**Kick-off: four-axis SCARA robot arm for meter workshops**

A group of public electricity utilities is tendering for bench-mounted robots to load electricity meters into test sockets. The work is done by hand today and wears people out. We will bid with a four-axis SCARA arm, 150 a year for five years.

What the utilities need:

- Reach 430 mm, vertical stroke 140 mm, payload 3 kg including the gripper. Working area at least 120° to each side of straight ahead.
- A quarter turn of the stretched, loaded arm in 0.5 s, once every 2 s, two shifts a day.
- Seating a meter takes an 80 N push and a 2 N·m twist together.
- Return to a taught place within 0.05 mm.
- Never higher than 650 mm above the bench, and under 18 kg, so that one fitter can place it.
- Benches have four M8 threads on a 120 mm square and two 6 mm dowels 128 mm apart on the centre line. Existing grippers clamp on a 16 mm round shank and need four 4 mm air lines and 15 signal lines at the arm.
- Existing cabinets supply 200 V for 800 W of servo motors in all, plus 24 V. Earthing to IEC 60204-1.
- Dusty indoor workshop, robot behind a guard. A power cut must not drop the load or lose the positions. After an emergency stop a fitter must be able to free a trapped meter by hand.
- The utilities do their own repairs for ten years, with hand tools and catalogue wear parts.

Our side: build cost €5,000 without the cabinet, and €30,000 for all tooling. We are a small machine shop with mills and lathes. We cannot cut gears or grind hardened steel, and we have two fitters for assembly.

**Design reasoning**

**What a meter asks of each joint**

The worst case for the shoulder is the arm stretched out with 3 kg at 430 mm. The load contributes 3 × 0.43² = 0.55 kg·m², and I allow 0.75 for the arms, so about 1.3 kg·m². If the shoulder peaks at 56 N·m it accelerates at 43 rad/s². At a top speed of 360°/s a quarter turn then takes 0.40 s, of which 0.29 s is at peak torque. One turn every 2 s gives 56 × √(0.29/2) = 21 N·m effective. So I need a reducer rated at about 25 N·m with a 56 N·m peak.

Returning within 0.05 mm at 430 mm means 24 seconds of arc. A planetary gearhead with 3 minutes of backlash would lose 0.38 mm. I choose strain wave units, 50 to 1, bought complete with their crossed roller bearing, since we cannot cut gears. The shoulder gets size 20 and a 400 W motor: 1.27 × 50 = 63 N·m before losses, so the reducer is the limit and not the motor. The elbow gets size 17, rated 16 N·m with a 34 N·m peak, and 200 W. While the shoulder accelerates, the elbow must hold about 20 N·m. Two 100 W motors for lift and roll bring the total to exactly 800 W.

I split the reach into 250 and 180 mm. The elbow folds 142° each way, which brings the quill to 155 mm from the shoulder axis, so its 30 mm collar just passes behind the connector box. Two equal arms folded as far would come in to 140 mm and hit the box.

The shoulder motor hangs in the pedestal. The elbow motor could sit in the inner arm, but it is 80 mm long and that arm is 37 mm thick. I put it in the outer arm, shaft down, with the reducer body sunk into the inner arm's elbow. All three upper motors then share one cover.

**One shaft that lifts and turns**

A separate slide with a rotating spindle on it would add a carriage, a guide and moving cables. Instead I use a bought ball screw spline, 16 mm in diameter with 16 mm lead. It matches the gripper's shank, and both nuts stay in the arm. Turning the screw nut lifts the quill. Turning the spline nut alone makes it spiral, so the lift motor must turn along by 540° for each turn of roll.

The lift belt runs 30 to 45 teeth. The motor gives 0.32 × 1.5 × 2π / 0.016 = 188 N before losses, against 80 N of push. The pushing force also puts 80 × 0.016 / 2π = 0.2 N·m on the spline nut, so the roll needs 2.2 N·m. With about a tenth lost in belts, that takes a ratio near 7.6. On one 3 mm pitch belt with a 16-tooth pinion, the wheel would have about 122 teeth and be 116 mm across, wider than the 104 mm arm. Two stages, 16 to 60 and 15 to 38, give 9.5 to 1 and fit.

The lift needs a brake. The lift motor's body ends 1 mm above the frame's floor, so a longer motor with a built-in brake does not fit. A thin spring-applied brake stands above the motor pulley instead. A button on the arm feeds it from a 24 V line that the emergency stop leaves alive, so the quill can be pushed by hand.

Clamp collars with polyurethane bumpers end the stroke, 144 mm from bumper to bumper. The upper collar lands in a steel cup that stands still inside the turning pulley.

On the two arm joints, a polyurethane arc on two steel posts meets a third post 3° past each end of travel. The shoulder brings ½ × 1.3 × 6.3² = 26 J. I estimate a 6 kN peak on the post, still to be tested. Its M6 screw of class 12.9 shears at about 14 kN; the parts list has still to name that class.

**Fourteen leads past two joints**

Motor shafts fill the middle of both reducers, so the leads cannot go through the joints. They rise in a corrugated conduit from a sheet steel box behind the pedestal to a swivel on the elbow's axis. Six motor and encoder cables, two earths, a 24 V cable, the 15-core user cable and four air tubes fill about half of the 20 mm bore, provided no lead is thicker than 4 mm. The swivel stands on a steel stand over the elbow motor, so a tug on the conduit does not load the plastic cover. Inside, the leads lie in two loops that take the elbow's twist; the one to the motors also lets the cover rise 120 mm for unplugging.

Two lithium cells in the box keep the encoders' turn counts while the cabinet is off or unplugged. Each feeds through its own diode, so one can be changed while the other holds.

**What 150 a year and €30,000 allow**

The pedestal is 128 mm across with a 110 mm bore. Milled from a 144 × 144 × 248 mm block it would start at 14 kg of aluminium, most of it chips, so it is sand cast in A356 and machined at its seats. Both arms are milled from 6061, which needs no pattern and suits our machines. The cover is the one moulding, in flame-retardant ABS with 3 mm walls, 2 mm round the quill, and 1° of draft. Its side holes are drilled afterwards, so the mould opens straight. A folded metal cover would need welding round the nose. The conduit's stand and the connector box are laser cut and bent. Our pulleys are cut from stock toothed bar. Hub spacers, washers and all six stop posts are common to both arm joints, which gives longer batches.

**Building and repairing it**

The shoulder drive is built on its ring and lowered into the pedestal. The inner arm follows, screwed down from above under its cap. The elbow drive is built on the outer frame, set into the inner arm and screwed from below. Then come the spline nut, the intermediate shaft with both roll belts laid on, the nut bracket, the roll motor, the quill with its screw nut, and the lift drive. Last come the harness, cover and box. Slots and jack screws set the belts.

The price of this stack is that the roll belts are trapped under the nut bracket. Changing one means taking out the quill. It needs only hand tools, but it is not quick.

**Against the memo**

- Reach 430 mm: met. Stroke: met, 140 mm with 2 mm kept off each bumper. Swing: ±132° between the stops, against 120°; whether the conduit stays clear of the folded outer arm there is to be tested.
- Payload 3 kg: the drives carry it, with 33 N on a lift rated 100 N. The static moment at the shoulder, about 37 N·m, is to be confirmed on the bearing.
- Quarter turn: met by calculation, 0.40 s, at 21 of 25 N·m effective. Life over two shifts a day is to be tested.
- Push and twist: met, rated 100 N and 2.8 N·m against 80 N and 2.2 N·m.
- Return within 0.05 mm: to be tested.
- Height: 569 mm of the 650 mm allowed, with the quill at its upper stop. The conduit's elbow ends at 564 mm, or about 604 mm once the cover is raised for the roll's brake. How high the slack conduit bows when the shoulder swings fully back is to be tested. Mass: about 15 kg estimated against 18 kg, to be weighed with the roll's brake.
- Bench: met, with four 9 mm holes on a 120 mm square and two 6 mm dowel holes 128 mm apart. Air and signal lines: met, four 4 mm tubes and 15 cores. Shank: 16 mm across, but only 12 mm of it stands free below the collar, so the grippers' hold is to be tested. Motor power: met, 800 W. 24 V: the lift's brake and the lamp take 6.5 W, but the utilities must confirm that their cabinets have a line which the emergency stop leaves alive. Earthing: every panel with live parts has its own screw or stud; continuity to be tested.
- Load held in a power cut: missed. The brake holds the screw nut, but the roll has no brake. A 33 N load puts 33 × 16 / 2π = 84 N·mm on the spline nut, or 9 N·mm at the roll motor, and only friction resists that. So the roll motor must have a spring-applied brake too, let go by the same button. That makes the motor some 40 mm longer, and the leads already lie within 1 mm of its top, so leads, cover and swivel must rise by as much. The leads' way over the longer motor, the brake's own two wires, the taller cover and the conduit's run have still to be worked out.
- Positions kept: met, as one cell of 2.4 Ah gives the 0.2 mA for 12,000 hours. Freeing by hand: provided for; the hand force is to be tested.
- Dust: to be tested. O-rings seal the reducers' bolted faces, but the quill has no bellows and its sleeve is open at the top, so a wiper or bellows has to be worked out.
- Repair by the utilities: open until we have drawn the template and the press that we supply; neither is in the model yet. Belts, bearings, brake and motors are catalogue parts. The bumpers and buffers are flat, 2 and 8 mm thick, so that a fitter can cut them from catalogue polyurethane sheet to the template; buffers of 9 mm would have to come from us. The 8 mm buffers have to be tested with the shoulder's 26 J. The bearings on the intermediate shaft need the press, and the pulleys below them come off first. Those sit 0.03 mm tight, which puts about 140 N/mm² on the bore, so the larger one takes 0.15 × 140 × π × 9 × 17 = 10 kN. An M16 screw gives that with about 0.2 × 10 × 16 = 32 N·m on a spanner. The belt change is slow, as above.
- Build cost and tooling: not costed; quotes have to be set against €5,000 and €30,000, and a trial build must show whether two fitters can assemble 150 a year. The cast pedestal, milled arms, single mould, bought reducers and shared pieces serve them.

Two more weak spots are mine. At the roll's full 8 N·m peak the second belt pulls 265 N of its 270 N. Seating a meter takes only 2.2 N·m, so the controller's limit for the roll must be set lower. And a gripper wider than the collar can reach the connector box, so the controller has a keep-out zone there.

**A quill that can still spiral down**

The model that follows has no brake on the roll. That holds up release, because a sinking load can catch a fitter's hand. The press and the template go out with the first robots.

design.py (build123d, millimetres) builds the pieces and their assembly, and ends with product, the parts list, where each made piece names the folder of its shop programs. Its other words: bodies: what moves as one, the first standing still; joins: how the copies of a body hold; joints: a tree, each at 0 in the pose drawn; stops: copies that meet at the end of a range; couples: gears, screws, belts and cables; cables: drawn only; order: each copy with the way it comes from, and how far; show: about six seconds of the product at work; stands: false if it is held, hung or bolted down; mounted: what a wall, door or bench holds; part_of: the larger machine; yearly: how many are made in a year; spec: the ratings, loads, sizes and flows of such a product; drives: what moves each axis; tools: tool points with their payload; unit: two parts of one bought reducer or screw; tolerances: datums, sizes and fits that matter, by piece. Part 1 of 4:

FILE: design.py
"""Four-axis SCARA robot: reach 430, stroke 140, payload 3 kg."""

import functools
import math

from build123d import *


# ---- Axes
INNER_L, OUTER_L = 250, 180  # shoulder to elbow, elbow to quill
AHEAD = -90  # the arm points to -y when the shoulder reads zero
SHOULDER_AT, ELBOW_AT, SWIVEL_AT = -30, -57, 192
SHOULDER_SWING, ELBOW_SWING, ROLL_SWING = 132, 142, 360  # to each side

# ---- Shop standards
PITCH = {3: 0.5, 4: 0.7, 5: 0.8, 6: 1}  # metric coarse
CLEAR = {3: 3.4, 4: 4.5, 5: 5.5, 6: 6.6, 8: 9}  # clearance holes, ISO 273
CAP_D = {3: 5.5, 4: 7, 5: 8.5, 6: 10, 8: 13}  # heads of ISO 4762
BUTTON_HEAD = {3: (5.7, 1.65), 4: (7.6, 2.2)}  # heads of ISO 7380
SINK_D, SINK_DEPTH = {3: 6, 4: 7.5}, 4.5  # counterbores
COUNTERSINK = 2.24  # heads of ISO 10642, in diameters
WASHER = {4: (4.3, 9, 0.8), 8: (8.4, 16, 1.6)}  # ISO 7089
LOCK_WASHER = dict(d=7.6, width=1.5, t=0.9, split=0.3)  # DIN 127 B, M4: 1.8 high when free, pressed flat
LEAD_IN, EDGE = 0.5, 0.3  # chamfers
SLIP, SPIGOT_PLAY, PRESS, CAP_PRESS, TIGHT, BEARING_FIT = 0.04, 0.1, 0.04, 0.08, 0.02, 0.01  # play or interference on the diameter
PILOT_PLAY, HUB_PRESS = 0.01, 0.03  # pilots between a motor and its reducer, H6/h5; pulleys on their shaft
SHEET_T, BEND_R, PANEL_T, PLATE_T = 1.9, 1.5, 3.04, 6.35
HEX_NUT = {3: (5.5, 2.4), 4: (7, 3.2)}  # ISO 4032: across flats, height
CLINCH_NUT, STUD_L = (5.4, 0.9, 7.9, 2), 12  # M4: shank, its length, body, its height
DOWEL_D, DOWEL_L, GAUGE_DEPTH = 4, 16, 8  # dowels, and the H7 holes for the pin that sets an axis's zero

# ---- Pedestal
FOOT_W, FOOT_T, FOOT_CUT, FOOT_BOLTS, FOOT_BLEND = 144, 14, 6, 120, 4
FOOT_DOWEL_D, FOOT_DOWEL_X, FOOT_DOWEL_DEPTH = 6, 64, 8
COLUMN_D, COLUMN_H = 128, 248
COLUMN_BORE, REGISTER_D, REGISTER_H, REGISTER_RAMP = 110, 100, 14, 12
PAD_W, PAD_Y, PAD_Z, PAD_DRAFT, PAD_BLEND = 60, 66.5, (94, 188), 3, 2  # seat of the connector box
WINDOW_W, WINDOW_Z, WINDOW_R = 30, (114, 168), 7  # cable window
BOX_SCREWS = [(x, z) for z in (104, 178) for x in (-22, 22)]
RING_H, RING_PCD, RING_SCREWS = 12, 114, 12
RING_SPIGOT, RING_RECESS_D, SEAT_T = 4, 93, 7
RING_DOWEL, RING_DOWEL_SEAT = (-58, 0), 11  # it clocks the ring; a gauge pin above it meets the arm's flank
RING_TOP = COLUMN_H + RING_H

# ---- Strain wave units with crossed roller bearings and Oldham couplings, 50 to 1
RATIO, REDUCER_FLANGE_T, PILOT_H, OUTPUT_PROUD, OUTPUT_PILOT_H = 50, 10, 3, 3, 2
SIZE_20 = dict(flange=93, pilot=56, pcd=82, screws=8, screw=5, body=72, length=38, teeth_d=50.8, race=57, output=52, bore=20, output_pcd=40, output_screws=8, seals=(60, 26))
SIZE_17 = dict(flange=79, pilot=48, pcd=71, screws=6, screw=4, body=63, length=37, teeth_d=43.2, race=48, output=44, bore=19, output_pcd=34, output_screws=6, seals=(52, 22))
CORD, CORD_GROOVE, MOTOR_SEAL = 1.5, (2.2, 1.15), 54  # O-rings, squeezed 23%, each inside its circle of screws; width and depth of their grooves
CUP_WALL, CUP_FLOOR, TOOTH_FACE, ROLLER = 0.5, 22, 8, 3
HUB_D, HUB_SPAN = 22, (-10, 9.5)  # the wave generator's hub, from the mounting face
HUB_SPACER_D, HUB_WASHER_D, HUB_WASHER_T = 19, 17.5, 3.2
ADAPTER_H, SHOULDER_ADAPTER_D, ELBOW_ADAPTER, ELBOW_SPIGOT_D, ELBOW_SPIGOT_SEAT = 14, 92, (72, 96), 56, 3.5
MOTOR_SEAT = SEAT_T + ADAPTER_H

# ---- Servo motors with the standard 60 and 40 flanges
FLANGE_60 = dict(side=60, flange=7, pilot=50, pilot_h=3, pcd=70, screw=5, holes=4, shaft=14, shoulder=17, rotor=28, stator=50)
FLANGE_40 = dict(side=40, flange=5, pilot=30, pilot_h=2.5, pcd=46, screw=4, holes=2, shaft=8, shoulder=10, rotor=16, stator=31)
SHOULDER_MOTOR = dict(FLANGE_60, length=100, shaft_l=30)
ELBOW_MOTOR = dict(FLANGE_60, length=80, shaft_l=30)
LIFT_MOTOR = dict(FLANGE_40, length=67.5, shaft_l=36)
ROLL_MOTOR = dict(FLANGE_40, length=67.5, shaft_l=25)
ENCODER_L, SHAFT_SHOULDER, SHAFT_FLAT = 20, 4, 0.5
OUTLET, OUTLET_Z = (7, 8, 1.5), 14  # where the two flying leads leave: their spacing, width, height; from the encoder's seam
MOTOR_KEY, MOTOR_KEY_Z = (5, 16, 3, 2.3), 20.5  # DIN 6885: width, length, depth in shaft and in hub

# ---- Inner arm; heights from its underside
ARM_Z, ARM_H, SHOULDER_D, ELBOW_D, ARM_EDGE = RING_TOP + REDUCER_FLANGE_T + 1, 37, 98, 82, 1
ELBOW_PAD_R, ELBOW_PAD_H, BOSS_DROP, EDGE_END = 53, 4, 9, 208
CAP_H = 7
CAP_SPIGOT_D, CAP_SEAT, CAP_WALL, PRY_NOTCH = 60, 3, 3, (12, 8, 1.5)
ARM_WALL, ARM_SKIN, ARM_RIB, ARM_POCKET_X, ARM_POCKETS, ARM_POCKET_R = 7, 7, 6, (68, 196), 3, 8
BODY_ROOM, ELBOW_WEB, ELBOW_ROOM_D = 2, 8, 50
ELBOW_CAP_D, ELBOW_CAP_T, ELBOW_CAP_PCD = 70, 3, 60

# ---- End stops: a polyurethane buffer on two steel posts meets a third post on the other link, 3 degrees past each end of a range
STOP_POST_D, STOP_POST_H, STOP_POST_LIP_D, STOP_POST_SINK, STOP_TAP = 13, 10.4, 14, (10.3, 6), 13
BUFFER_T, BUFFER_R, BUFFER_HOLE, OVERRUN = 8, 2.5, 12.7, 3  # cut from catalogue sheet, 8 thick
SHOULDER_STOP = dict(swing=SHOULDER_SWING, post=55.5, step=30, anchors=(57, 9), buffer=(47.5, 66.5))  # radii and degrees
ELBOW_STOP = dict(swing=ELBOW_SWING, post=47, step=26, anchors=(49.5, 8.5), buffer=(40.5, 58))

# ---- Outer arm; heights from the frame's underside, x from the elbow
FRAME_Z, FRAME_H = ARM_Z + ARM_H + ELBOW_PAD_H + 1 + REDUCER_FLANGE_T, 37
HALF_W, REAR_R, NOSE_R, TAPER_FROM = 52, 40, 36, 60
WALL, COVER_GAP, POCKET_R = 3, 0.3, 5
POST_TOP, POST_EDGE = 52, ((104, 33.3), (158, 29))  # posts under the nut bracket
LUG_X, LUG_Y, LUG_TOP = (27, 35.5), 42.5, 47
LEDGE_Y = 39.5  # the roll motor's plate lies on a ledge, which takes its heat into the frame
ELBOW_GAUGE = (110, -42)  # a gauge pin under the frame meets the inner arm's flank
COVER_SCREW_X, COVER_SCREW_Z = (32, 152), 41.5
SPLINE_SEAT, SPLINE_BOSS_X = 17, 147
COVER_H, SLOPE_FROM, SLOPE, COVER_EDGE_R, COVER_DRAFT = 110, 120, 20, 1.5, 1
SLEEVE_D, SLEEVE_TOP, SLEEVE_FOOT_D, SLEEVE_STEP = 36, 119, 39, 100
SLEEVE_WALL, COVER_BLEND = 2, 0.8
COVER_TOP = FRAME_H + COVER_H
ROOF = COVER_TOP - WALL
HOUSING_D, HOUSING_RIM, HOUSING_CONE, HOUSING_NECK_D, HOUSING_H = 62, 9, 22, 32, 34
HOUSING_PCD, HOUSING_SPIGOT, HOUSING_WEB = 54, 1.5, 5

# ---- Ball screw spline 16 x 16 with its two nuts
QUILL_D, QUILL_BORE, QUILL_L, QUILL_LEAD, QUILL_Z = 16, 11, 306, 16, 252
GROOVE_FROM, GROOVE_TURNS, GROOVE_R, GROOVE_DEPTH, SPLINES = 46, 16, 1.3, 0.8, 3
NUT_D, NUT_RING_L, NUT_FLANGE_D, NUT_FLANGE_T, NUT_PCD, NUT_HEAD_D, NUT_HEAD_H = 48, 21, 64, 6, 56, 36, 10
SCREW_NUT, SPLINE_NUT = dict(length=40, tail=32, pcd=25), dict(length=50, tail=31, pcd=30)
TOOL_FLAT, TOOL_CONE = (1, 10), (240, 6, 3)  # depth, length; angle, height, size: they clock and hold the tool
COLLAR_D, COLLAR_H, COLLAR_SLIT, COLLAR_SCREW_X, COLLAR_SEAT, STUB_L, BUMPER_T, BUMPER_BORE = 30, 12, 1.5, 11, 3.5, 12, 2, 15.5
CUP_D, CUP_BORE, CUP_T, CUP_GAP, CUP_FLANGE, CUP_SPACER = 35, 32, 2, 0.5, (62, 3.5), (7, 25)  # the standing cup in which the upper collar lands
BRACKET_T, BRACKET_EDGE = 12, ((86, -33), (104, -45), (146, -40), (146, 40), (104, 45), (104, 19.5), (95, 19.5), (89.5, 15), (86, 4))
BRACKET_CORNER_R, BRACKET_BAY_R = 3, 8.5
BRACKET_SCREWS = [(x, side * y) for side in (1, -1) for x, y in ((112, 39.5), (140, 36))]
BRACKET_DOWELS, DOWEL_POSITION = [(126, 37.5), (126, -37.5)], 0.02  # both are round, so their holes are held to this zone in frame and bracket
BRACKET_TOP = POST_TOP + BRACKET_T
SPLINE_FACE, SCREW_FACE = (seat + NUT_FLANGE_T + NUT_HEAD_H for seat in (SPLINE_SEAT, BRACKET_TOP))

# ---- Belt drives; tooth: half of one, along and deep; groove: depth, radius of its floor, flank angle, radius of the crests
HTD_3M = dict(pitch=3, back=0.8, land=0.38, tooth=((0.35, 1.15), (0.65, 0.94), (0.86, 0.55), (1, 0)), groove=(1.28, 0.88, 13, 0.26))
HTD_5M = dict(pitch=5, back=1.17, land=0.57, tooth=((0.58, 1.94), (1.07, 1.61), (1.44, 0.97), (1.65, 0)), groove=(2.16, 1.48, 10, 0.48))
LIFT_BELT = dict(HTD_3M, small=30, large=45, teeth=120, width=9)
FIRST_BELT = dict(HTD_3M, small=16, large=60, teeth=81, width=15)  # 110 N at the roll's peak, of 135 allowed
SECOND_BELT = dict(HTD_5M, small=15, large=38, teeth=54, width=15)  # 265 N of 270
PULLEY_SPARE, PULLEY_FLANGE_T, PULLEY_HUB_L, PULLEY_WEB, PULLEY_BORE = 1.3, 1.2, 7.5, 3, 17
LIFT_PULLEY = dict(belt=LIFT_BELT, flange=32, hub=20, screw=4)
ROLL_PULLEY = dict(belt=FIRST_BELT, flange=19, hub=16, screw=3)
LIFT_NUT_PULLEY = dict(belt=LIFT_BELT, height=16, skirt=2, recess=36.5, pcd=SCREW_NUT["pcd"])
ROLL_NUT_PULLEY = dict(belt=SECOND_BELT, height=16.5, skirt=6, recess=40, pcd=SPLINE_NUT["pcd"])
MOTOR_Y, LIFT_PLATE_Z, ROLL_POST_L, BRAKE_POST_L = 26, 75.5, 25, 22
LIFT_PLATE = dict(slots=[(93, -26), (93, -13)], travel=3, end=101, jack=-19.5, holes_at=45)
ROLL_PLATE = dict(slots=[(87, 23), (87, 41)], travel=6, end=96, jack=35, holes_at=-45)  # it also follows the intermediate shaft
LIFT_PAD, SLOT_EDGE, TAB_R, POST_STUD, LONG_STUD = (14, 23), 6.5, 8, 6, 8
JACK_L, JACK_HEAD, JACK_GAP, JACK_DEPTH, JACK_LUG = 16, 2, 8, 13.5, (6, 8, 7)
BRAKE_D, BRAKE_COIL_D, BRAKE_H, BRAKE_EARS, BRAKE_FLANGE_T, BRAKE_SOCKET_Z = 40, 37.5, 17, 44, 3, 12
SHAFT_D, SHAFT_SEAT_D, SHAFT_COLLAR_D, SHAFT_END, SHAFT_KEY = 10, 9, 12.5, 2.2, (3, 28, 1.8, 1.4)
BIG_PULLEY_H, BIG_PULLEY_BOSS, BIG_PULLEY_HOLES = 16, 1, (8, 38, 9)  # lightening holes: count, circle, size
BELT_FLANGE_D, BELT_FLANGE_T, BELT_FLANGE_H, BELT_FLANGE_HUB = 27, 1, 4, 13
BEARING_6900, BEARING_6805 = (10, 13.8, 22, 6), (25, 28.8, 37, 7)  # bore, inner ring, outside, width
HOLDER_D, HOLDER_RIM, HOLDER_LIP, HOLDER_LIP_D, BEARING_GAP = 28, 3, 1.5, 19, 8.5
HOLDER_EARS, HOLDER_EAR_R, HOLDER_ANGLE, HOLDER_TRAVEL, HOLDER_JACK_Z, HOLDER_LUG_H = 43, 5.5, 140, 4, 4, 8
CLIP_9 = dict(groove=8.6, slot=1.1, t=1, lug=3.3, back=1.7, hole=1.2, gap=2.2, ear=3)  # DIN 471
CLIP_22 = dict(groove=23, slot=1.1, t=1, lug=4.2, back=2.5, hole=2, gap=5.1, ear=4)  # DIN 472
CLIP_25 = dict(groove=23.9, slot=1.3, t=1.2, lug=4.4, back=3, hole=2, gap=4.2, ear=4)  # DIN 471

# ---- On the cover
LAMP_X, LAMP_THREAD, LAMP_BASE, LAMP_BEZEL, LAMP_LENS = 101, 16, (22, 4), (20, 11), (17.5, 21)  # diameter, top
PANEL_WINDOW_X, PANEL_WINDOW_W, PANEL_X, PANEL_W = (42, 83), 62, (33, 91), 72
PANEL_HOLES = [(38, 27), (87, -27), (38, -27), (87, 27)]  # the first two hold the panel
AIR_SPOTS, AIR_THREAD, AIR_PORT = [(49, -23), (61, -13), (61, 13), (49, 23)], 10, (11, 17)  # port: length, depth
AIR_AIMS, USER_EARTH_AT, USER_EARTH_AIM = (-45, -65, 65, 45), (85, 9), 15
DSUB_AT, DSUB_SCREWS, DSUB_FLANGE, DSUB_DEPTH = (76, -10), 33.3, (12.5, 39.2, 1), 18
DSUB_SHELL, DSUB_CUT = (10.7, 27.5), (11.4, 28.8)  # DA-15, IEC 60807: the rear shell and its cut-out
BUTTON_AT, BUTTON_THREAD, BUTTON_TRAVEL, BUTTON_DEPTH, BUTTON_NUT = (75.5, 20), 12, 1.5, 20, (14, 2)
LAMP_DEPTH, LENS_SEAT_D, LAMP_NUT = 20, 14, (19, 2.5)

# ---- Swivel and conduit; heights from the cover's top
SWIVEL_FOOT, SWIVEL_BAND, SWIVEL_NECK, SWIVEL_TOP = (44, 8), (50, 23.5), (42, 28.5), (41, 55)  # diameter, top
SWIVEL_THREAD, SWIVEL_STUB, SWIVEL_BORE, SWIVEL_SEAT, SWIVEL_ROOM = 32, 12, 24, 6.5, (34, 3.8)  # M32 x 1.5
KEEPER_ANGLES, KEEPER_L = (225, 315), 8  # set screws whose tips lie over the upper bearing
SPINDLE_TAIL = (23.4, 12.5)  # it lines the base, so that the leads rub on plastic only
SPINDLE_BORE, FITTING_THREAD, FITTING_STUB, FINE_PITCH = 20, 25, 11, 1.5  # M25 x 1.5
SPANNER_HOLE = (3, 2.5)  # size, depth
CONDUIT_D, FITTING_D, FITTING_L, ELBOW_LEG_D, ELBOW_AXIS, ELBOW_REACH = 25.8, 32, 30, 26, 23, 39
CONDUIT_BORE, CONDUIT_SEAT, RIB_PITCH, RIB_DEPTH, RIB_SHAPE, RIBBED_SPANS = 21.6, 22, 3.2, 1.3, (0, 0.45, 0.55, 0.9), 2
LEG_W, LEG_Y, LEG_FOOT_Y, LEG_FOOT_W, LEG_FOOT_HOLE = 44, 31.3, 46.5, 26, (8.5, 41.5)  # the stand that carries the conduit
WEB_X, WEB_H, WEB_SCREW_Y, WEB_SCREW_DROP, WEB_SCREW_WAY = -26, 32, 8, 7, 8  # its two screws are reached through the cover's rear
CONDUIT_PLATE_T, CONDUIT_SPIGOT_D, CONDUIT_LUG, CONDUIT_NOSE = 8, 38, (8, 28, 12), (40, 0.2)  # the user panel's edge clocks the plate's nose
LEG_H = ROOF - CONDUIT_PLATE_T - MOTOR_SEAT
CONDUIT_ARC = [("swivel", (-37, -178, 535), (0.6, 0.72, -0.3)), ("swivel", (21, -88, 492), (0.4, 0.8, -0.43)), ("inner arm", (53, 22, 426), (0.05, 0.75, -0.66)),
               ("base", (37, 88, 351), (-0.38, 0.36, -0.85)), ("base", (11, 101, 288), (-0.33, 0.04, -0.94))]

# ---- Connector box behind the pedestal; the folded arm's collar passes 4 behind it, and the quill's end above its plugs
BOX_W, BOX_Z, BOX_BACK, BOX_LIP, BOX_GAP, CONDUIT_Y = 88, (18, 200), 122, 18, 0.2, 100
REAR_W, SIDE_LIP_X = 85, 32.5
REAR_SCREWS = [(x, z) for z in (BOX_Z[0] + 11, BOX_Z[1] - 11) for x in (-37, 37)]
SOCKET_THREAD, SOCKET_X, SOCKET_Z, SOCKET_DEPTH = 24, 17, 54, 16
POWER_PINS = dict(circles=((14, 8, 22.5), (7, 4, 45)), d=1, middle=12, key=90)  # twelve phases; the earth in the middle mates first
SIGNAL_PINS = dict(circles=((15, 12, 0), (7.5, 6, 0)), d=1.2, middle=10, key=45)
CONTROL_AT, CONTROL_THREAD, CONTROL_FLANGE, CONTROL_DEPTH, CONTROL_NUT = (22, 83), 16, (20, 4), 15, (19, 3)  # M12 A-coded, IEC 61076-2-101
REAR_DSUB_AT, REAR_AIR = (-9, 82), [(x, 103) for x in (-24, -8, 8, 24)]
EARTH_AT, EARTH_TAGS, PANEL_EARTH_AT, TAG_T, TAG_L = (22, 150), (0, 60, 120, -120), (16, 171), 0.8, 12
MOTORS_TAG_AIM = -90  # the tag of the four motors' earth cores hangs down from the rear panel's stud
BOARD, BOARD_HOLES, BOARD_HOLE_D, BOARD_Z, STANDOFF = (64, 34, 1.6), (56, 26), 3.2, 72, (4.2, 8)
CELL_D, CELL_L, CELL_Y, CELL_STEP, TRAY, TRAY_FLOOR, TRAY_SCREWS = 14.3, 50.3, 88, 16, (56, 35, 17), 7, 40
CELL_PLUG_X, PLUG_ROW = 16, 11

# ---- Latching connectors; no plug enters a socket of another kind
POWER_PLUG = dict(size=(10.4, 10.4), poles=(2, 2), pitch=4.2)
ENCODER_PLUG = dict(size=(11, 8), poles=(3, 2), pitch=3)
BRAKE_PLUG = dict(size=(8, 5), poles=(2, 1), pitch=3)
PLUG_H, PLUG_NOSE, PLUG_WALL, PLUG_PLAY, PLUG_BARB = 8, 8, 0.8, 0.2, (0.6, 1.5, 3)  # barb: out, long, wide
SOCKET_PROUD, SOCKET_TAIL, SOCKET_EAR = 3, 10, (1.2, 1.5)
# The socket plate lies on top of the drives, in a finger's reach; its wide rail beside the lift belt carries the push of the plugs
SOCKET_PLATE = ((89.3, 16), (102, 16), (109, 9), (122, 9), (140, 13.5), (151, 20), (151, 35.5), (131, 41.4), (89.3, 41.4))
SOCKET_COLUMNS, SOCKET_ROWS = (111, 125, 97), (23.5, 35.2)  # elbow, lift, roll; power, encoder
SOCKET_POSTS, SOCKET_POST_L, ARM_EARTH_AT = [(136, 17.5), (136, 29)], 30, (145, 29)
SHOULDER_SOCKETS = [(7, 126), (-7, 126)]  # in the box's front wall

# ---- Harness
WIRE_D, THIN_D, EARTH_D, SHOULDER_LEAD_D, CELL_LEAD_D, BEND = 4, 3, 2.5, 5.5, 2, 3  # bends: radius in diameters
TIE_STRAP, TIE_HEAD, TIE_HOLE, TIE_EYE_T = (3.6, 1.2), (6.4, 8.8, 4.6), 4.4, 1.8  # cable tie with a screw eye M4
BOX_TIE_Z, BOX_TIE_POST, ARM_TIE_POST = 170, (7.1, 20), 15
BRACKET_TIE_AT, BRACKET_TIE_LOOP, PLAIN_TIE_HEAD = (93, 0), 6, (4.6, 6.4, 6.4)  # a plain tie through the nut bracket keeps the lift motor's leads off the second roll belt
LIFT_LEAD_WAYS = ((90, (94, -10), (81, 16), (92, 20)), (106, (90, -3), (84, 15), (101, 28)))  # power and encoder: the turn at the motor, two corners under the bracket and one above it
LANE_BEND_X = 85  # the elbow motor's leads pass between the two small motors
LOOP, LOOP_Z = ((112, -14), (72, 28), (39, 28)), 112  # the motors' leads lie in a loop, which takes the elbow's twist and lets the cover lift by 120
LANE_FROM, LANE_Z, LANE_END, PANEL_LEAD_Z = 33, (119.5, 123.5), 130, (129, 131, 135)  # the panel's lines run past it to the front and turn back, in a loop of their own
AIR_TURNS, AIR_LANES, BRAKE_TURN_X = ((124.5, -37.5), (120, -33), (120, 33), (124.5, 37.5)), (-2, -6, 6, 2), 136
USER_LANE, EARTH_LANE, CONTROL_LANE = (-21.5, 0.5), (14, 4), (23, 7)  # out and back
FAN_Z, SOCKET_SPREAD, BOARD_LEAD_Y, BASE_LOOP = (155, 115), 5, 88, (20, 10, 92)  # in the box; slack of the shoulder motor's leads in the pedestal


# ---- Worked-out sizes
def polar(radius, angle, centre=(0, 0)):
    return centre[0] + radius * math.cos(math.radians(angle)), centre[1] + radius * math.sin(math.radians(angle))


def bolt_circle(pcd, count, start=0, centre=(0, 0)):
    return [polar(pcd / 2, start + k * 360 / count, centre) for k in range(count)]


def pitch_r(belt, pulley):
    return belt[pulley] * belt["pitch"] / (2 * math.pi)


def tip_d(belt, pulley):
    return 2 * (pitch_r(belt, pulley) - belt["land"])


def half_width(pulley):
    """Of a flanged pulley, from the middle of its belt."""
    return (pulley["belt"]["width"] + PULLEY_SPARE) / 2 + PULLEY_FLANGE_T


def centres(belt):
    """Distance between the pulleys of an endless belt."""
    small, large, span = pitch_r(belt, "small"), pitch_r(belt, "large"), belt["teeth"]
    for _ in range(20):
        lean = math.asin((large - small) / span)
        span = (belt["teeth"] * belt["pitch"] - math.pi * (small + large) - 2 * lean * (large - small)) / (2 * math.cos(lean))
    return span


def reducer_holes(size):
    return bolt_circle(size["pcd"], size["screws"], 180 / size["screws"])


def output_holes(size, centre=(0, 0)):
    return bolt_circle(size["output_pcd"], size["output_screws"], 0, centre)


def motor_holes(motor, centre=(0, 0), start=45):
    return bolt_circle(motor["pcd"], motor["holes"], start, centre)


def stop_holes(stop, behind, centre=(0, 0)):
    """The middle one gives the full range."""
    return [polar(stop["post"], behind + k * stop["step"], centre) for k in (0, -1, 1, -2, 2)]


def anchors(stop):
    return [polar(stop["anchors"][0], side * stop["anchors"][1]) for side in (1, -1)]


ORIGIN, ELBOW, NOSE = (0, 0), (INNER_L, 0), (OUTER_L, 0)
SHAFT_X = OUTER_L - centres(SECOND_BELT)
FIRST_HEADING, LIFT_HEADING = -math.degrees(math.asin(MOTOR_Y / centres(FIRST_BELT))), math.degrees(math.asin(MOTOR_Y / centres(LIFT_BELT)))
ROLL_MOTOR_AT, LIFT_MOTOR_AT = polar(-centres(FIRST_BELT), FIRST_HEADING, (SHAFT_X, 0)), polar(-centres(LIFT_BELT), LIFT_HEADING, NOSE)
PINION_Z, PINION_H = SPLINE_FACE - ROLL_NUT_PULLEY["skirt"], ROLL_NUT_PULLEY["height"]
BIG_PULLEY_Z, LOW_BEARING_Z = PINION_Z - BIG_PULLEY_BOSS - BIG_PULLEY_H, PINION_Z + PINION_H + BELT_FLANGE_H
HIGH_BEARING_Z = LOW_BEARING_Z + BEARING_6900[3] + BEARING_GAP
HOLDER_CLIP_Z = HIGH_BEARING_Z + BEARING_6900[3]
FIRST_BELT_Z, ROLL_PLATE_Z = BIG_PULLEY_Z + BIG_PULLEY_H / 2, SEAT_T + ROLL_POST_L
LIFT_BELT_Z, BRAKE_Z = LIFT_PLATE_Z + PLATE_T + 0.5 + half_width(LIFT_PULLEY), LIFT_PLATE_Z + PLATE_T + BRAKE_POST_L
ROLL_ROTOR_AT = FIRST_HEADING + (180 - FIRST_HEADING * FIRST_BELT["large"]) / FIRST_BELT["small"]  # in mesh with its belt
SHOULDER_FACE, ELBOW_FACE = RING_TOP + SIZE_20["length"] - ARM_Z, FRAME_Z - SIZE_17["length"] - ARM_Z
TAPER_R = ((OUTER_L - TAPER_FROM) ** 2 + HALF_W**2 - NOSE_R**2) / (2 * (HALF_W - NOSE_R))
RING_HOLES = bolt_circle(RING_PCD, RING_SCREWS, 180 / RING_SCREWS)
FOOT_HOLES = [(x * FOOT_BOLTS / 2, y * FOOT_BOLTS / 2) for y in (-1, 1) for x in (-1, 1)]
FOOT_DOWELS = bolt_circle(2 * FOOT_DOWEL_X, 2)
SHOULDER_STOP_HOLES, ELBOW_STOP_HOLES = stop_holes(SHOULDER_STOP, AHEAD + 180), stop_holes(ELBOW_STOP, 180, ELBOW)
ELBOW_CAP_HOLES = bolt_circle(ELBOW_CAP_PCD, 4, 45)
NUT_HOLES, HOUSING_HOLES = bolt_circle(NUT_PCD, 6, 0, NOSE), bolt_circle(HOUSING_PCD, 3, 30, NOSE)
HOLDER_HOLES, BRAKE_HOLES = bolt_circle(HOLDER_EARS, 2, HOLDER_ANGLE, (SHAFT_X, 0)), bolt_circle(BRAKE_EARS, 2, 0, LIFT_MOTOR_AT)
HOLDER_LUG_X = SHAFT_X + HOLDER_D / 2 + JACK_L - JACK_GAP + JACK_HEAD  # its front
FOOT_SCREWS = [(i * LEG_FOOT_HOLE[0], j * LEG_FOOT_HOLE[1]) for j in (1, -1) for i in (1, -1)]
WEB_SCREWS = [Pos(WEB_X - CONDUIT_LUG[0], side * WEB_SCREW_Y, -WEB_SCREW_DROP) * Rot(0, -90, 0) for side in (1, -1)]  # from the plate's underside
BOARD_SCREWS = [(i * BOARD_HOLES[0] / 2, j * BOARD_HOLES[1] / 2) for j in (1, -1) for i in (1, -1)]
TRAY_HOLES = bolt_circle(TRAY_SCREWS, 2, 0, (0, CELL_Y))
BUNDLE = bolt_circle(2 * WIRE_D, 6) + [ORIGIN]  # side by side in the loop
STRANDS = BUNDLE + bolt_circle(2 * math.sqrt(3) * WIRE_D, 6, 30) + bolt_circle(4 * WIRE_D, 6)  # and in the conduit; the last six take thin leads only
TIE_BACK, TIE_EYE = (TIE_STRAP[1] + TIE_HEAD[0]) / 2, TIE_HEAD[2] + TIE_HOLE  # from the bundle's skin to the eye's back and to its hole
ARM_BUNDLE_D, BOX_BUNDLE_D = 3 * WIRE_D, 2 * (CONDUIT_Y - PAD_Y - BOX_TIE_POST[1] - TIE_BACK)
SOCKET_PLATE_Z, BOX_TIE_AT = BRACKET_TOP + SOCKET_POST_L, (-BOX_BUNDLE_D / 2 - TIE_EYE, BOX_TIE_Z)
ARM_SOCKETS = [[(x, y) for x in SOCKET_COLUMNS] for y in SOCKET_ROWS]
ARM_TIE_AT = (SOCKET_POSTS[0][0] + ARM_BUNDLE_D / 2 + TIE_EYE, SOCKET_POSTS[0][1], SOCKET_PLATE_Z + SHEET_T + ARM_TIE_POST + TIE_BACK + ARM_BUNDLE_D / 2)
CUP_Z, CUP_FLANGE_Z = SCREW_FACE + PULLEY_WEB + BUTTON_HEAD[4][1] + CUP_GAP, BRACKET_TOP + NUT_FLANGE_T + CUP_SPACER[1]
LIFT_UP = FRAME_Z - HOUSING_H - (QUILL_Z + STUB_L + COLLAR_H + BUMPER_T)  # from bumper to bumper; the controller keeps 2 off each
LIFT_DOWN = QUILL_Z + QUILL_L - COLLAR_H - BUMPER_T - (FRAME_Z + CUP_Z + CUP_T)
HOUSING_FLOOR = SPLINE_FACE - SPLINE_NUT["length"] - 1
REAR_Y = BOX_BACK + PANEL_T
MOTOR_TAP, BLIND_TAP, SHORT_TAP, COVER_TAP = 10, 9, 7, 15  # depths of blind threads
ON_END = (Align.CENTER, Align.CENTER, Align.MIN)
FLIP = Rot(180, 0, 0)


def flank(x, side, inset=0):
    """A place on the outer arm's side at the height of the cover screws; its z points outward."""
    lean = math.asin(max(x - TAPER_FROM, 0) / TAPER_R)
    outward = Vector(math.sin(lean), side * math.cos(lean), 0)
    return Plane(Vector(x, side * (HALF_W - TAPER_R * (1 - math.cos(lean))), COVER_SCREW_Z) - outward * inset, x_dir=(0, 0, 1), z_dir=outward).location


# ---- Features
def half_section(*corners):
    """Half of a turned piece, from corners (diameter, z) or (diameter, z, chamfer)."""
    spots, points = [Vector(c[0] / 2, c[1]) for c in corners], []
    for k, corner in enumerate(corners):
        near = (spots[k - 1], spots[(k + 1) % len(spots)])
        points += [spots[k] + (other - spots[k]).normalized() * corner[2] for other in near] if len(corner) > 2 else [spots[k]]
    return Plane.XZ * Face(Wire.make_polygon(points))


def rounds(spots, d, z0, z1, mode=Mode.SUBTRACT):
    """Upright holes, or with Mode.ADD bosses, from z0 to z1."""
    with Locations(*[(x, y, min(z0, z1)) for x, y in spots]):
        Cylinder(d / 2, abs(z1 - z0), align=ON_END, mode=mode)


def seat(spot, d, mouth, floor):
    """A bore with a lead-in at its mouth."""
    way = math.copysign(1, floor - mouth)
    add(Pos(*spot) * Solid.revolve(half_section((0, mouth), (d + 2 * LEAD_IN, mouth), (d, mouth + way * LEAD_IN), (d, floor), (0, floor)), 360, Axis.Z), mode=Mode.SUBTRACT)


def tap_drill_depth(size, depth):
    return depth + 2.5 * PITCH[size]


def tapped_at(places, size, depth):
    """Blind threads that run against each place's z."""
    with Locations(*places):
        Cylinder(size / 2, depth, align=(Align.CENTER, Align.CENTER, Align.MAX), mode=Mode.SUBTRACT)
        Cylinder((size - PITCH[size]) / 2, tap_drill_depth(size, depth), align=(Align.CENTER, Align.CENTER, Align.MAX), mode=Mode.SUBTRACT)


def tapped(spots, size, z, depth):
    """Blind threads from the face at z: downward, or upward if depth is negative."""
    tapped_at([Pos(x, y, z) * (FLIP if depth < 0 else Pos()) for x, y in spots], size, abs(depth))


def cord_groove(bore, face, way):
    width, depth = CORD_GROOVE
    revolve(half_section((bore + CORD - width, face), (bore + CORD + width, face), (bore + CORD + width, face + way * depth), (bore + CORD - width, face + way * depth)), Axis.Z, mode=Mode.SUBTRACT)


def level(z):
    return Plane.XY.offset(z)


def outer_corners(face):
    """The corners at which a face sticks out."""
    corners = []
    for vertex in face.vertices():
        around = [face.is_inside(Vector(vertex) + Vector(*polar(0.3, a))) for a in range(7, 367, 15)]
        if sum(around) < 11:
            corners.append(vertex)
    return corners


def toothed(belt, pulley):
    """The section of an HTD pulley: round grooves and rounded crests."""
    tip, (deep, radius, flank_angle, crest) = tip_d(belt, pulley) / 2, belt["groove"]
    foot = polar(radius, 90 + flank_angle)
    mouth = polar(deep, flank_angle, foot)
    with BuildSketch() as groove:
        with BuildLine():
            Polyline(foot, mouth, (mouth[0], -mouth[1]), (foot[0], -foot[1]))
            ThreePointArc((foot[0], -foot[1]), (-radius, 0), foot)
        make_face()
    with BuildSketch() as section:
        Circle(tip)
        with PolarLocations(tip - deep + radius, belt[pulley]):
            add(groove.sketch, mode=Mode.SUBTRACT)
        fillet(section.vertices().filter_by(lambda v: math.hypot(v.X, v.Y) > tip - 0.001), crest)
    return section.sketch


def cut_out(plug):
    return [side + PLUG_PLAY for side in plug["size"]]


def plug_section(plug, inset):
    """A plug's nose, or the room for it; one corner is cut off as a key."""
    with BuildSketch() as section:
        Rectangle(*[side - 2 * inset for side in plug["size"]])
        chamfer(section.vertices().sort_by_distance((-50, -50))[0], 1.5)
    return section.sketch


def plug_room(plug):
    """The room in a socket whose mouth lies at z = 0, with the window for the plug's latch."""
    _, long, wide = PLUG_BARB
    with BuildPart() as room:
        extrude(plug_section(plug, PLUG_WALL), amount=-PLUG_NOSE)
        with Locations((0, 0, -1)):
            Box(wide + PLUG_PLAY, plug["size"][1] / 2, long, align=(Align.CENTER, Align.MIN, Align.MAX))
    return room.part


# ---- Base
def foot_outline():
    with BuildSketch() as foot:
        Rectangle(FOOT_W, FOOT_W)
        chamfer(foot.vertices(), FOOT_CUT)
    return foot.sketch


def rear_face(y):
    """An upright plane that looks to the rear; its x is the product's, its y points down."""
    return Plane((0, y, 0), x_dir=(1, 0, 0), z_dir=(0, 1, 0))


def padded_column(y):
    """The column with the drafted seat of the connector box, out to y."""
    spare = 2 * (y - PAD_Y) * math.tan(math.radians(PAD_DRAFT))
    with BuildSketch() as face:
        with Locations((0, -sum(PAD_Z) / 2)):
            RectangleRounded(PAD_W - spare, PAD_Z[1] - PAD_Z[0] - spare, 5 - spare / 2)
    with BuildPart() as column:
        add(Solid.extrude_taper((rear_face(y) * face.sketch).face(), (0, COLUMN_BORE / 2 - 3 - y, 0), -PAD_DRAFT))
        rounds([ORIGIN], COLUMN_D, 0, COLUMN_H, Mode.ADD)
        fillet(column.edges().filter_by(lambda e: 0 < e.center().Z < COLUMN_H and 0 < e.center().Y < y - 0.5 and abs(math.hypot(*tuple(e @ 0.5)[:2]) - COLUMN_D / 2) < 0.01), PAD_BLEND)
    return column.part


def window_outline():
    with BuildSketch() as window:
        with Locations((0, -sum(WINDOW_Z) / 2)):
            RectangleRounded(WINDOW_W, WINDOW_Z[1] - WINDOW_Z[0], WINDOW_R)
    return rear_face(PAD_Y) * window.sketch


def make_pedestal():
    with BuildPart() as pedestal:
        extrude(foot_outline(), amount=FOOT_T)
        add(padded_column(PAD_Y))
        fillet(pedestal.edges().filter_by(GeomType.CIRCLE).sort_by(Axis.Z)[0], FOOT_BLEND)
        ledge = COLUMN_H - REGISTER_H
        revolve(half_section((0, 0), (COLUMN_BORE, 0), (COLUMN_BORE, ledge - REGISTER_RAMP), (REGISTER_D, ledge), (0, ledge)), Axis.Z, mode=Mode.SUBTRACT)
        seat(ORIGIN, REGISTER_D, COLUMN_H, ledge)
        extrude(window_outline(), amount=-PAD_Y / 2, mode=Mode.SUBTRACT)
        rounds(FOOT_HOLES, CLEAR[8], 0, FOOT_T)
        rounds(FOOT_DOWELS, FOOT_DOWEL_D, 0, FOOT_DOWEL_DEPTH)
        tapped(RING_HOLES, 4, COLUMN_H, BLIND_TAP + 1)
        rounds([RING_DOWEL], DOWEL_D - TIGHT, COLUMN_H - RING_DOWEL_SEAT, COLUMN_H)
        tapped_at([rear_face(PAD_Y).location * Pos(x, -z) for x, z in BOX_SCREWS + [EARTH_AT]], 4, BLIND_TAP)
    return pedestal.part


def make_support_ring():
    spigot, web = REGISTER_D - SPIGOT_PLAY, RING_H - SEAT_T
    with BuildPart() as ring:
        revolve(half_section((SIZE_20["pilot"], RING_H, LEAD_IN), (COLUMN_D, RING_H, 0.8), (COLUMN_D, 0, EDGE), (spigot, 0), (spigot, -RING_SPIGOT, LEAD_IN),
                             (RING_RECESS_D, -RING_SPIGOT, EDGE), (RING_RECESS_D, web), (SIZE_20["pilot"], web, LEAD_IN)), Axis.Z)
        rounds(RING_HOLES, CLEAR[4], 0, RING_H)
        rounds(RING_HOLES, SINK_D[4], RING_H - SINK_DEPTH, RING_H)
        rounds(reducer_holes(SIZE_20), CLEAR[5], web, RING_H)
        rounds(SHOULDER_STOP_HOLES, 6, 0, RING_H)
        rounds([RING_DOWEL], DOWEL_D, 0, RING_H)
    return ring.part


def make_shoulder_adapter():
    spigot, bore = SIZE_20["pilot"] - PILOT_PLAY, FLANGE_60["pilot"]
    with BuildPart() as adapter:
        revolve(half_section((bore, 0, LEAD_IN), (SHOULDER_ADAPTER_D, 0, LEAD_IN), (SHOULDER_ADAPTER_D, ADAPTER_H, LEAD_IN), (spigot, ADAPTER_H),
                             (spigot, ADAPTER_H + PILOT_H, LEAD_IN), (bore, ADAPTER_H + PILOT_H, EDGE)), Axis.Z)
        rounds(reducer_holes(SIZE_20), CLEAR[5], 0, ADAPTER_H)
        rounds(motor_holes(FLANGE_60), 5, 0, ADAPTER_H)
        cord_groove(SIZE_20["seals"][0], ADAPTER_H, -1)  # the grease lies on these two faces
        cord_groove(MOTOR_SEAL, 0, 1)
    return adapter.part


def make_hub_spacer():
    length, bore = MOTOR_SEAT + HUB_SPAN[0] - SHAFT_SHOULDER, FLANGE_60["shaft"] + 0.2
    with BuildPart() as spacer:
        revolve(half_section((bore, 0, EDGE), (HUB_SPACER_D, 0, EDGE), (HUB_SPACER_D, length, EDGE), (bore, length, EDGE)), Axis.Z)
    return spacer.part


def make_hub_washer():
    with BuildPart() as washer:
        revolve(half_section((CLEAR[5], 0), (HUB_WASHER_D, 0), (HUB_WASHER_D, HUB_WASHER_T, EDGE), (CLEAR[5], HUB_WASHER_T)), Axis.Z)
    return washer.part


def make_stop_post():
    sink, seat_z = STOP_POST_SINK[0], STOP_POST_H - STOP_POST_SINK[1]
    with BuildPart() as post:
        revolve(half_section((CLEAR[6], 0), (STOP_POST_D, 0, EDGE), (STOP_POST_D, BUFFER_T), (STOP_POST_LIP_D, BUFFER_T), (STOP_POST_LIP_D, STOP_POST_H, EDGE), (sink, STOP_POST_H), (sink, seat_z), (CLEAR[6], seat_z)), Axis.Z)
    return post.part


def buffer(stop):
    """An arc round the joint, captive under the lips of its two posts."""
    (inner, outer), half = stop["buffer"], 180 - stop["swing"] - OVERRUN - math.degrees(math.asin(STOP_POST_LIP_D / 2 / stop["post"]))
    with BuildPart() as block:
        with BuildSketch() as plan:
            Circle(outer)
            Circle(inner, mode=Mode.SUBTRACT)
            Polygon(ORIGIN, polar(2 * outer, -half), polar(2 * outer, half), align=None, mode=Mode.INTERSECT)
            fillet(plan.vertices().filter_by(lambda v: abs(v.Y) > 1), BUFFER_R)
        extrude(amount=BUFFER_T)
        rounds(anchors(stop), BUFFER_HOLE, 0, BUFFER_T)
    return block.part


def make_shoulder_buffer():
    return buffer(SHOULDER_STOP)


def make_elbow_buffer():
    return buffer(ELBOW_STOP)


def box_section():
    """The box seen from the side: front wall, floor and roof with their lips."""
    low, high, t = *BOX_Z, SHEET_T
    with BuildSketch() as section:
        with Locations(((PAD_Y + BOX_BACK) / 2, (low + high) / 2)):
            RectangleRounded(BOX_BACK - PAD_Y, high - low, BEND_R + t)
            RectangleRounded(BOX_BACK - PAD_Y - 2 * t, high - low - 2 * t, BEND_R, mode=Mode.SUBTRACT)
        with Locations((BOX_BACK, (low + high) / 2)):
            Rectangle(4 * t, high - low - 2 * BOX_LIP, mode=Mode.SUBTRACT)
    return Plane.YZ * section.sketch


def make_connector_box():
    with BuildPart() as box:
        extrude(box_section(), amount=BOX_W / 2, both=True)
        with BuildSketch(rear_face(PAD_Y)):
            for (x, z), plug in zip(SHOULDER_SOCKETS, (POWER_PLUG, ENCODER_PLUG)):
                with Locations((x, -z)):
                    Rectangle(*cut_out(plug))
            with Locations(*[(x, -z) for x, z in BOX_SCREWS + [EARTH_AT]]):
                Circle(CLEAR[4] / 2)
            with Locations(*[(x, y - BOARD_Z) for x, y in BOARD_SCREWS]):
                Circle(STANDOFF[0] / 2)
            with Locations((BOX_TIE_AT[0], -BOX_TIE_AT[1])):
                Circle(BOX_TIE_POST[0] / 2)
        extrude(amount=SHEET_T, mode=Mode.SUBTRACT)
        with BuildSketch(rear_face(BOX_BACK)):
            with Locations(*[(x, -z) for x, z in REAR_SCREWS]):
                Circle(CLINCH_NUT[0] / 2)
        extrude(amount=-SHEET_T, mode=Mode.SUBTRACT)
        rounds([(0, CONDUIT_Y)], FITTING_THREAD + 0.5, BOX_Z[1] - SHEET_T, BOX_Z[1])
        rounds(TRAY_HOLES, CLEAR[3], BOX_Z[0], BOX_Z[0] + SHEET_T)
    return box.part


def rear_panel_outline():
    """Seen from the rear; y points down."""
    with BuildSketch() as panel:
        with Locations((0, -sum(BOX_Z) / 2)):
            RectangleRounded(REAR_W, BOX_Z[1] - BOX_Z[0], 1)
        with Locations(*[(x, -z) for x, z in REAR_SCREWS]):
            Circle(CLEAR[4] / 2, mode=Mode.SUBTRACT)
        with Locations((-SOCKET_X, -SOCKET_Z), (SOCKET_X, -SOCKET_Z)):
            Circle(SOCKET_THREAD / 2 + 0.2, mode=Mode.SUBTRACT)
        with Locations(*[(x, -z) for x, z in REAR_AIR]):
            Circle(AIR_THREAD / 2 + 0.2, mode=Mode.SUBTRACT)
        with Locations((CONTROL_AT[0], -CONTROL_AT[1])):
            Circle(CONTROL_THREAD / 2 + 0.1, mode=Mode.SUBTRACT)
        with Locations((REAR_DSUB_AT[0], -REAR_DSUB_AT[1])):
            RectangleRounded(DSUB_CUT[1], DSUB_CUT[0], 2, mode=Mode.SUBTRACT)
    return panel.sketch


REAR_DSUB_HOLES, REAR_STUD = bolt_circle(DSUB_SCREWS, 2, 0, (REAR_DSUB_AT[0], -REAR_DSUB_AT[1])), (PANEL_EARTH_AT[0], -PANEL_EARTH_AT[1])


def make_rear_panel():
    with BuildPart() as panel:
        extrude(rear_panel_outline(), amount=PANEL_T)
        rounds(REAR_DSUB_HOLES, 3, 0, PANEL_T)
        rounds([REAR_STUD], 4, 0, PANEL_T)
    return panel.part


def make_side_cover():
    """It comes off by two screws, with all leads in place; cells, board and sockets are reached through the open side."""
    inside, depth = BOX_W + 2 * BOX_GAP, REAR_Y - PAD_Y
    with BuildPart() as cover:
        with BuildSketch(level(BOX_Z[0])):
            with Locations((0, PAD_Y)):
                RectangleRounded(inside + 2 * SHEET_T, 2 * (depth + SHEET_T), BEND_R + SHEET_T)
                RectangleRounded(inside, 2 * depth, BEND_R, mode=Mode.SUBTRACT)
            with Locations((SIDE_LIP_X, PAD_Y)):
                Rectangle(inside, 2 * depth, align=(Align.MIN, Align.MIN), mode=Mode.INTERSECT)
        extrude(amount=BOX_Z[1] - BOX_Z[0])
        with BuildSketch(rear_face(REAR_Y)):
            with Locations(*[(x, -z) for x, z in REAR_SCREWS if x > 0]):
                Circle(CLEAR[4] / 2)
        extrude(amount=SHEET_T, mode=Mode.SUBTRACT)
    return cover.part


def make_battery_board():
    with BuildPart() as board:
        with BuildSketch():
            Rectangle(*BOARD[:2])
            with Locations(*BOARD_SCREWS):
                Circle(BOARD_HOLE_D / 2, mode=Mode.SUBTRACT)
        extrude(amount=BOARD[2])
    return board.part


# ---- Inner arm
def arm_outline(inset=0):
    big, small = SHOULDER_D / 2 - inset, ELBOW_D / 2 - inset
    touch = math.degrees(math.acos((big - small) / INNER_L))
    with BuildSketch() as outline:
        with BuildLine():
            rear = ThreePointArc(polar(big, touch), (-big, 0), polar(big, -touch))
            front = ThreePointArc(polar(small, -touch, ELBOW), (INNER_L + small, 0), polar(small, touch, ELBOW))
            Line(rear @ 1, front @ 0)
            Line(front @ 1, rear @ 0)
        make_face()
    return outline.sketch


def arm_half_width(x):
    lean = math.asin((SHOULDER_D - ELBOW_D) / 2 / INNER_L)
    return SHOULDER_D / 2 / math.cos(lean) - x * math.tan(lean)


def make_inner_arm():
    pad_top, pocket_l = ARM_H + ELBOW_PAD_H, (ARM_POCKET_X[1] - ARM_POCKET_X[0] + ARM_RIB) / ARM_POCKETS - ARM_RIB
    with BuildPart() as arm:
        extrude(arm_outline(), amount=ARM_H)
        chamfer(arm.edges().group_by(Axis.Z)[-1], ARM_EDGE)
        with BuildSketch():  # the chamfer runs out before the pad
            add(arm_outline())
            with Locations((EDGE_END, 0)):
                Rectangle(INNER_L, INNER_L, align=(Align.MIN, Align.CENTER), mode=Mode.INTERSECT)
        extrude(amount=ARM_H)
        with Locations(*[(EDGE_END, side * (arm_half_width(EDGE_END) + ARM_EDGE), ARM_H - 2 * ARM_EDGE) for side in (1, -1)]):
            Cone(0, 3 * ARM_EDGE, 3 * ARM_EDGE, align=ON_END, mode=Mode.SUBTRACT)
        with BuildSketch():
            add(arm_outline())
            with Locations(ELBOW):
                Circle(ELBOW_PAD_R, mode=Mode.INTERSECT)
        extrude(amount=pad_top)
        rounds([ELBOW], ELBOW_D, -BOSS_DROP, 0, Mode.ADD)
        with BuildSketch() as pockets:
            for k in range(ARM_POCKETS):
                start = ARM_POCKET_X[0] + k * (pocket_l + ARM_RIB)
                Polygon(*[(x, side * (arm_half_width(x) - ARM_WALL)) for x, side in ((start, 1), (start, -1), (start + pocket_l, -1), (start + pocket_l, 1))], align=None)
            fillet(pockets.vertices(), ARM_POCKET_R)
        extrude(amount=ARM_H - ARM_SKIN, mode=Mode.SUBTRACT)
        # shoulder: the reducer enters from below, its screws lie under the cap
        seat(ORIGIN, SIZE_20["body"] + BODY_ROOM, 0, SHOULDER_FACE - OUTPUT_PILOT_H)
        seat(ORIGIN, SIZE_20["output"], SHOULDER_FACE - OUTPUT_PILOT_H, SHOULDER_FACE)
        seat(ORIGIN, CAP_SPIGOT_D, ARM_H, ARM_H - CAP_SEAT)
        rounds(output_holes(SIZE_20), CLEAR[5], 0, ARM_H)
        tapped(anchors(SHOULDER_STOP), 6, 0, -STOP_TAP)
        # elbow: the reducer enters from above
        seat(ELBOW, SIZE_17["body"] + BODY_ROOM, pad_top, ELBOW_FACE + OUTPUT_PILOT_H)
        seat(ELBOW, SIZE_17["output"], ELBOW_FACE + OUTPUT_PILOT_H, ELBOW_FACE)
        seat(ELBOW, ELBOW_CAP_D, -BOSS_DROP, ELBOW_CAP_T - BOSS_DROP)
        rounds([ELBOW], ELBOW_ROOM_D, -BOSS_DROP, ELBOW_FACE - ELBOW_WEB)
        rounds(output_holes(SIZE_17, ELBOW), CLEAR[5], 0, ARM_H)
        tapped([(INNER_L + x, y) for x, y in ELBOW_CAP_HOLES], 3, ELBOW_CAP_T - BOSS_DROP, -SHORT_TAP)
        tapped(ELBOW_STOP_HOLES, 6, pad_top, STOP_TAP)
    return arm.part

def make_shoulder_cap():
    spigot, hollow, foot = CAP_SPIGOT_D + CAP_PRESS, CAP_SPIGOT_D - 2 * CAP_WALL, 0.3 - CAP_SEAT
    with BuildPart() as cap:
        revolve(half_section((0, CAP_H), (SHOULDER_D, CAP_H, 0.8), (SHOULDER_D, 0, EDGE), (spigot, 0), (spigot, foot, EDGE), (hollow, foot), (hollow, CAP_H - CAP_WALL), (0, CAP_H - CAP_WALL)), Axis.Z)
        with BuildSketch():  # a notch to lever it off
            with Locations((-SHOULDER_D / 2, 0)):
                SlotOverall(2 * PRY_NOTCH[1], PRY_NOTCH[0])
        extrude(amount=PRY_NOTCH[2], mode=Mode.SUBTRACT)
    return cap.part


def make_elbow_cap():
    with BuildPart() as cap:
        revolve(half_section((0, 0), (ELBOW_CAP_D - 0.2, 0, EDGE), (ELBOW_CAP_D - 0.2, ELBOW_CAP_T, EDGE), (0, ELBOW_CAP_T)), Axis.Z)
        with Locations(*[(x, y, ELBOW_CAP_T) for x, y in ELBOW_CAP_HOLES]):
            CounterSinkHole(CLEAR[3] / 2, COUNTERSINK * 3 / 2, counter_sink_angle=90)
    return cap.part


# ---- Outer arm
def outer_outline(inset=0):
    """Plan of frame and cover: a blunt rear, straight flanks, and arcs that run into the round nose."""
    half, rear, nose, touch = HALF_W - inset, REAR_R - inset, NOSE_R - inset, math.degrees(math.acos((OUTER_L - TAPER_FROM) / (TAPER_R - NOSE_R)))
    with BuildSketch() as outline:
        with BuildLine():
            Line((-rear, half - rear), (-rear, rear - half))
            for side in (1, -1):
                RadiusArc((-rear, side * (half - rear)), (0, side * half), side * rear)
                Line((0, side * half), (TAPER_FROM, side * half))
                RadiusArc((TAPER_FROM, side * half), polar(nose, side * touch, NOSE), side * (TAPER_R - inset))
            ThreePointArc(polar(nose, touch, NOSE), (OUTER_L + nose, 0), polar(nose, -touch, NOSE))
        make_face()
    return outline.sketch


def post_areas(lugs=True):
    """Where the posts for the nut bracket and the lugs for the cover stand."""
    (x0, y0), (x1, y1) = POST_EDGE
    with BuildSketch() as areas:
        Polygon((x0, y0), (x1, y1), (x1, HALF_W), (x0, HALF_W), align=None)
        if lugs:
            Polygon((LUG_X[0], LUG_Y), (LUG_X[1], LUG_Y), (LUG_X[1], HALF_W), (LUG_X[0], HALF_W), align=None)
        mirror(about=Plane.XZ)
    return areas.sketch


def frame_pocket(floor):
    """The tray's plan just above that height."""
    with BuildSketch() as pocket:
        add(outer_outline(WALL))
        add(post_areas(), mode=Mode.SUBTRACT)
        if floor < ROLL_PLATE_Z:
            Polygon((LUG_X[0], LEDGE_Y), POST_EDGE[0], (POST_EDGE[0][0], HALF_W), (LUG_X[0], HALF_W), align=None, mode=Mode.SUBTRACT)
        if floor < SPLINE_SEAT:
            with Locations((SPLINE_BOSS_X, 0)):
                Rectangle(OUTER_L, OUTER_L, align=(Align.MIN, Align.CENTER), mode=Mode.SUBTRACT)
        fillet(outer_corners(pocket.face()), POCKET_R)
    return pocket.sketch


TRAY_STEPS = ((FRAME_H, ROLL_PLATE_Z), (ROLL_PLATE_Z, SPLINE_SEAT), (SPLINE_SEAT, SEAT_T))


def make_outer_frame():
    with BuildPart() as frame:
        extrude(outer_outline(), amount=FRAME_H)
        for top, floor in TRAY_STEPS:
            extrude(level(floor) * frame_pocket(floor), amount=top - floor, dir=(0, 0, 1), mode=Mode.SUBTRACT)
        for lugs, top in ((True, LUG_TOP), (False, POST_TOP)):
            with BuildSketch(level(FRAME_H)):
                add(post_areas(lugs))
                add(outer_outline(WALL + COVER_GAP), mode=Mode.INTERSECT)
            extrude(amount=top - FRAME_H)
        seat(ORIGIN, SIZE_17["pilot"], 0, SEAT_T)
        seat(ORIGIN, ELBOW_SPIGOT_D, SEAT_T, SEAT_T - ELBOW_SPIGOT_SEAT)
        seat(NOSE, NUT_D, SPLINE_SEAT, 0)
        seat(NOSE, NUT_D, 0, SPLINE_SEAT)
        rounds(reducer_holes(SIZE_17), CLEAR[4], 0, SEAT_T)
        rounds(anchors(ELBOW_STOP), 6, 0, SEAT_T)
        rounds([ELBOW_GAUGE], DOWEL_D, 0, GAUGE_DEPTH)
        rounds(ROLL_PLATE["slots"][:1], 4, 0, SEAT_T)
        tapped(ROLL_PLATE["slots"][1:], 4, ROLL_PLATE_Z, BLIND_TAP)
        rounds(NUT_HOLES, 4, 0, SPLINE_SEAT)
        tapped(HOUSING_HOLES, 3, 0, -SHORT_TAP)
        tapped(BRACKET_SCREWS, 4, POST_TOP, BLIND_TAP)
        rounds(BRACKET_DOWELS, DOWEL_D - TIGHT, POST_TOP - DOWEL_L / 2 - 1, POST_TOP)
        with Locations(*[flank(x, side) for x in COVER_SCREW_X for side in (1, -1)]):
            Cylinder(3 / 2, 2 * COVER_TAP, mode=Mode.SUBTRACT)
    return frame.part


def make_elbow_adapter():
    spigot, bore = ELBOW_SPIGOT_D - PILOT_PLAY, FLANGE_60["pilot"]
    with BuildPart() as adapter:
        with BuildSketch():
            SlotOverall(ELBOW_ADAPTER[1], ELBOW_ADAPTER[0], rotation=90)
        extrude(amount=ADAPTER_H)
        revolve(half_section((0, 0), (spigot, 0), (spigot, -PILOT_H, LEAD_IN), (0, -PILOT_H)), Axis.Z)
        seat(ORIGIN, bore, ADAPTER_H, -PILOT_H)
        rounds(reducer_holes(SIZE_17), CLEAR[4], 0, ADAPTER_H)
        rounds(reducer_holes(SIZE_17), SINK_D[4], ADAPTER_H - SINK_DEPTH, ADAPTER_H)
        rounds(motor_holes(FLANGE_60), 5, 0, ADAPTER_H)
        rounds(FOOT_SCREWS, 4, 0, ADAPTER_H)
        cord_groove(SIZE_20["seals"][0], 0, 1)  # the grease lies on these two faces
        cord_groove(MOTOR_SEAL, ADAPTER_H, -1)
    return adapter.part


HOLDER_JACK = Pos(HOLDER_LUG_X, 0, BRACKET_T + HOLDER_JACK_Z) * Rot(0, 90, 0)


def make_nut_bracket():
    pad_top, ring = LIFT_PLATE_Z - POST_TOP, NUT_FLANGE_D / 2
    with BuildPart() as bracket:
        with BuildSketch() as plan:
            Polygon(*BRACKET_EDGE[:3], polar(ring, -75, NOSE), polar(ring, 75, NOSE), *BRACKET_EDGE[3:], align=None)
            with Locations(NOSE):
                Circle(ring)
            fillet(plan.vertices().sort_by_distance(BRACKET_EDGE[5])[0], BRACKET_BAY_R)  # the roll motor comes down through this bay
            fillet([plan.vertices().sort_by_distance(BRACKET_EDGE[k])[0] for k in (0, 1, 4, 7, 8)], BRACKET_CORNER_R)
        extrude(amount=BRACKET_T)
        with BuildSketch():  # pad for the lift motor's plate
            with Locations((LIFT_PLATE["slots"][0][0], LIFT_PLATE["jack"])):
                RectangleRounded(*LIFT_PAD, BRACKET_CORNER_R)
        extrude(amount=pad_top)
        with Locations((LIFT_PLATE["end"] + JACK_GAP, LIFT_PLATE["jack"])):  # the plate's jack screw bears on this lug
            Box(*JACK_LUG[:2], pad_top + JACK_LUG[2], align=(Align.MIN, Align.CENTER, Align.MIN))
        with Locations((HOLDER_LUG_X, 0)):  # the shaft holder's jack screw runs in this one
            Box(*JACK_LUG[:2], BRACKET_T + HOLDER_LUG_H, align=(Align.MAX, Align.CENTER, Align.MIN))
        with Locations(HOLDER_JACK):
            Cylinder(3 / 2, 2 * JACK_LUG[0], mode=Mode.SUBTRACT)
        with BuildSketch():
            with Locations((SHAFT_X, 0)):
                SlotCenterToCenter(HOLDER_TRAVEL, HOLDER_D + 0.2)
            with Locations(*HOLDER_HOLES):
                SlotCenterToCenter(HOLDER_TRAVEL, CLEAR[4])
        extrude(amount=BRACKET_T, mode=Mode.SUBTRACT)
        seat(NOSE, NUT_D, BRACKET_T, 0)
        rounds(NUT_HOLES + SOCKET_POSTS, 4, 0, BRACKET_T)
        rounds(BRACKET_SCREWS + [BRACKET_TIE_AT], CLEAR[4], 0, BRACKET_T)
        rounds(BRACKET_DOWELS, DOWEL_D, 0, BRACKET_T)
        tapped(LIFT_PLATE["slots"], 4, pad_top, BLIND_TAP)
    return bracket.part
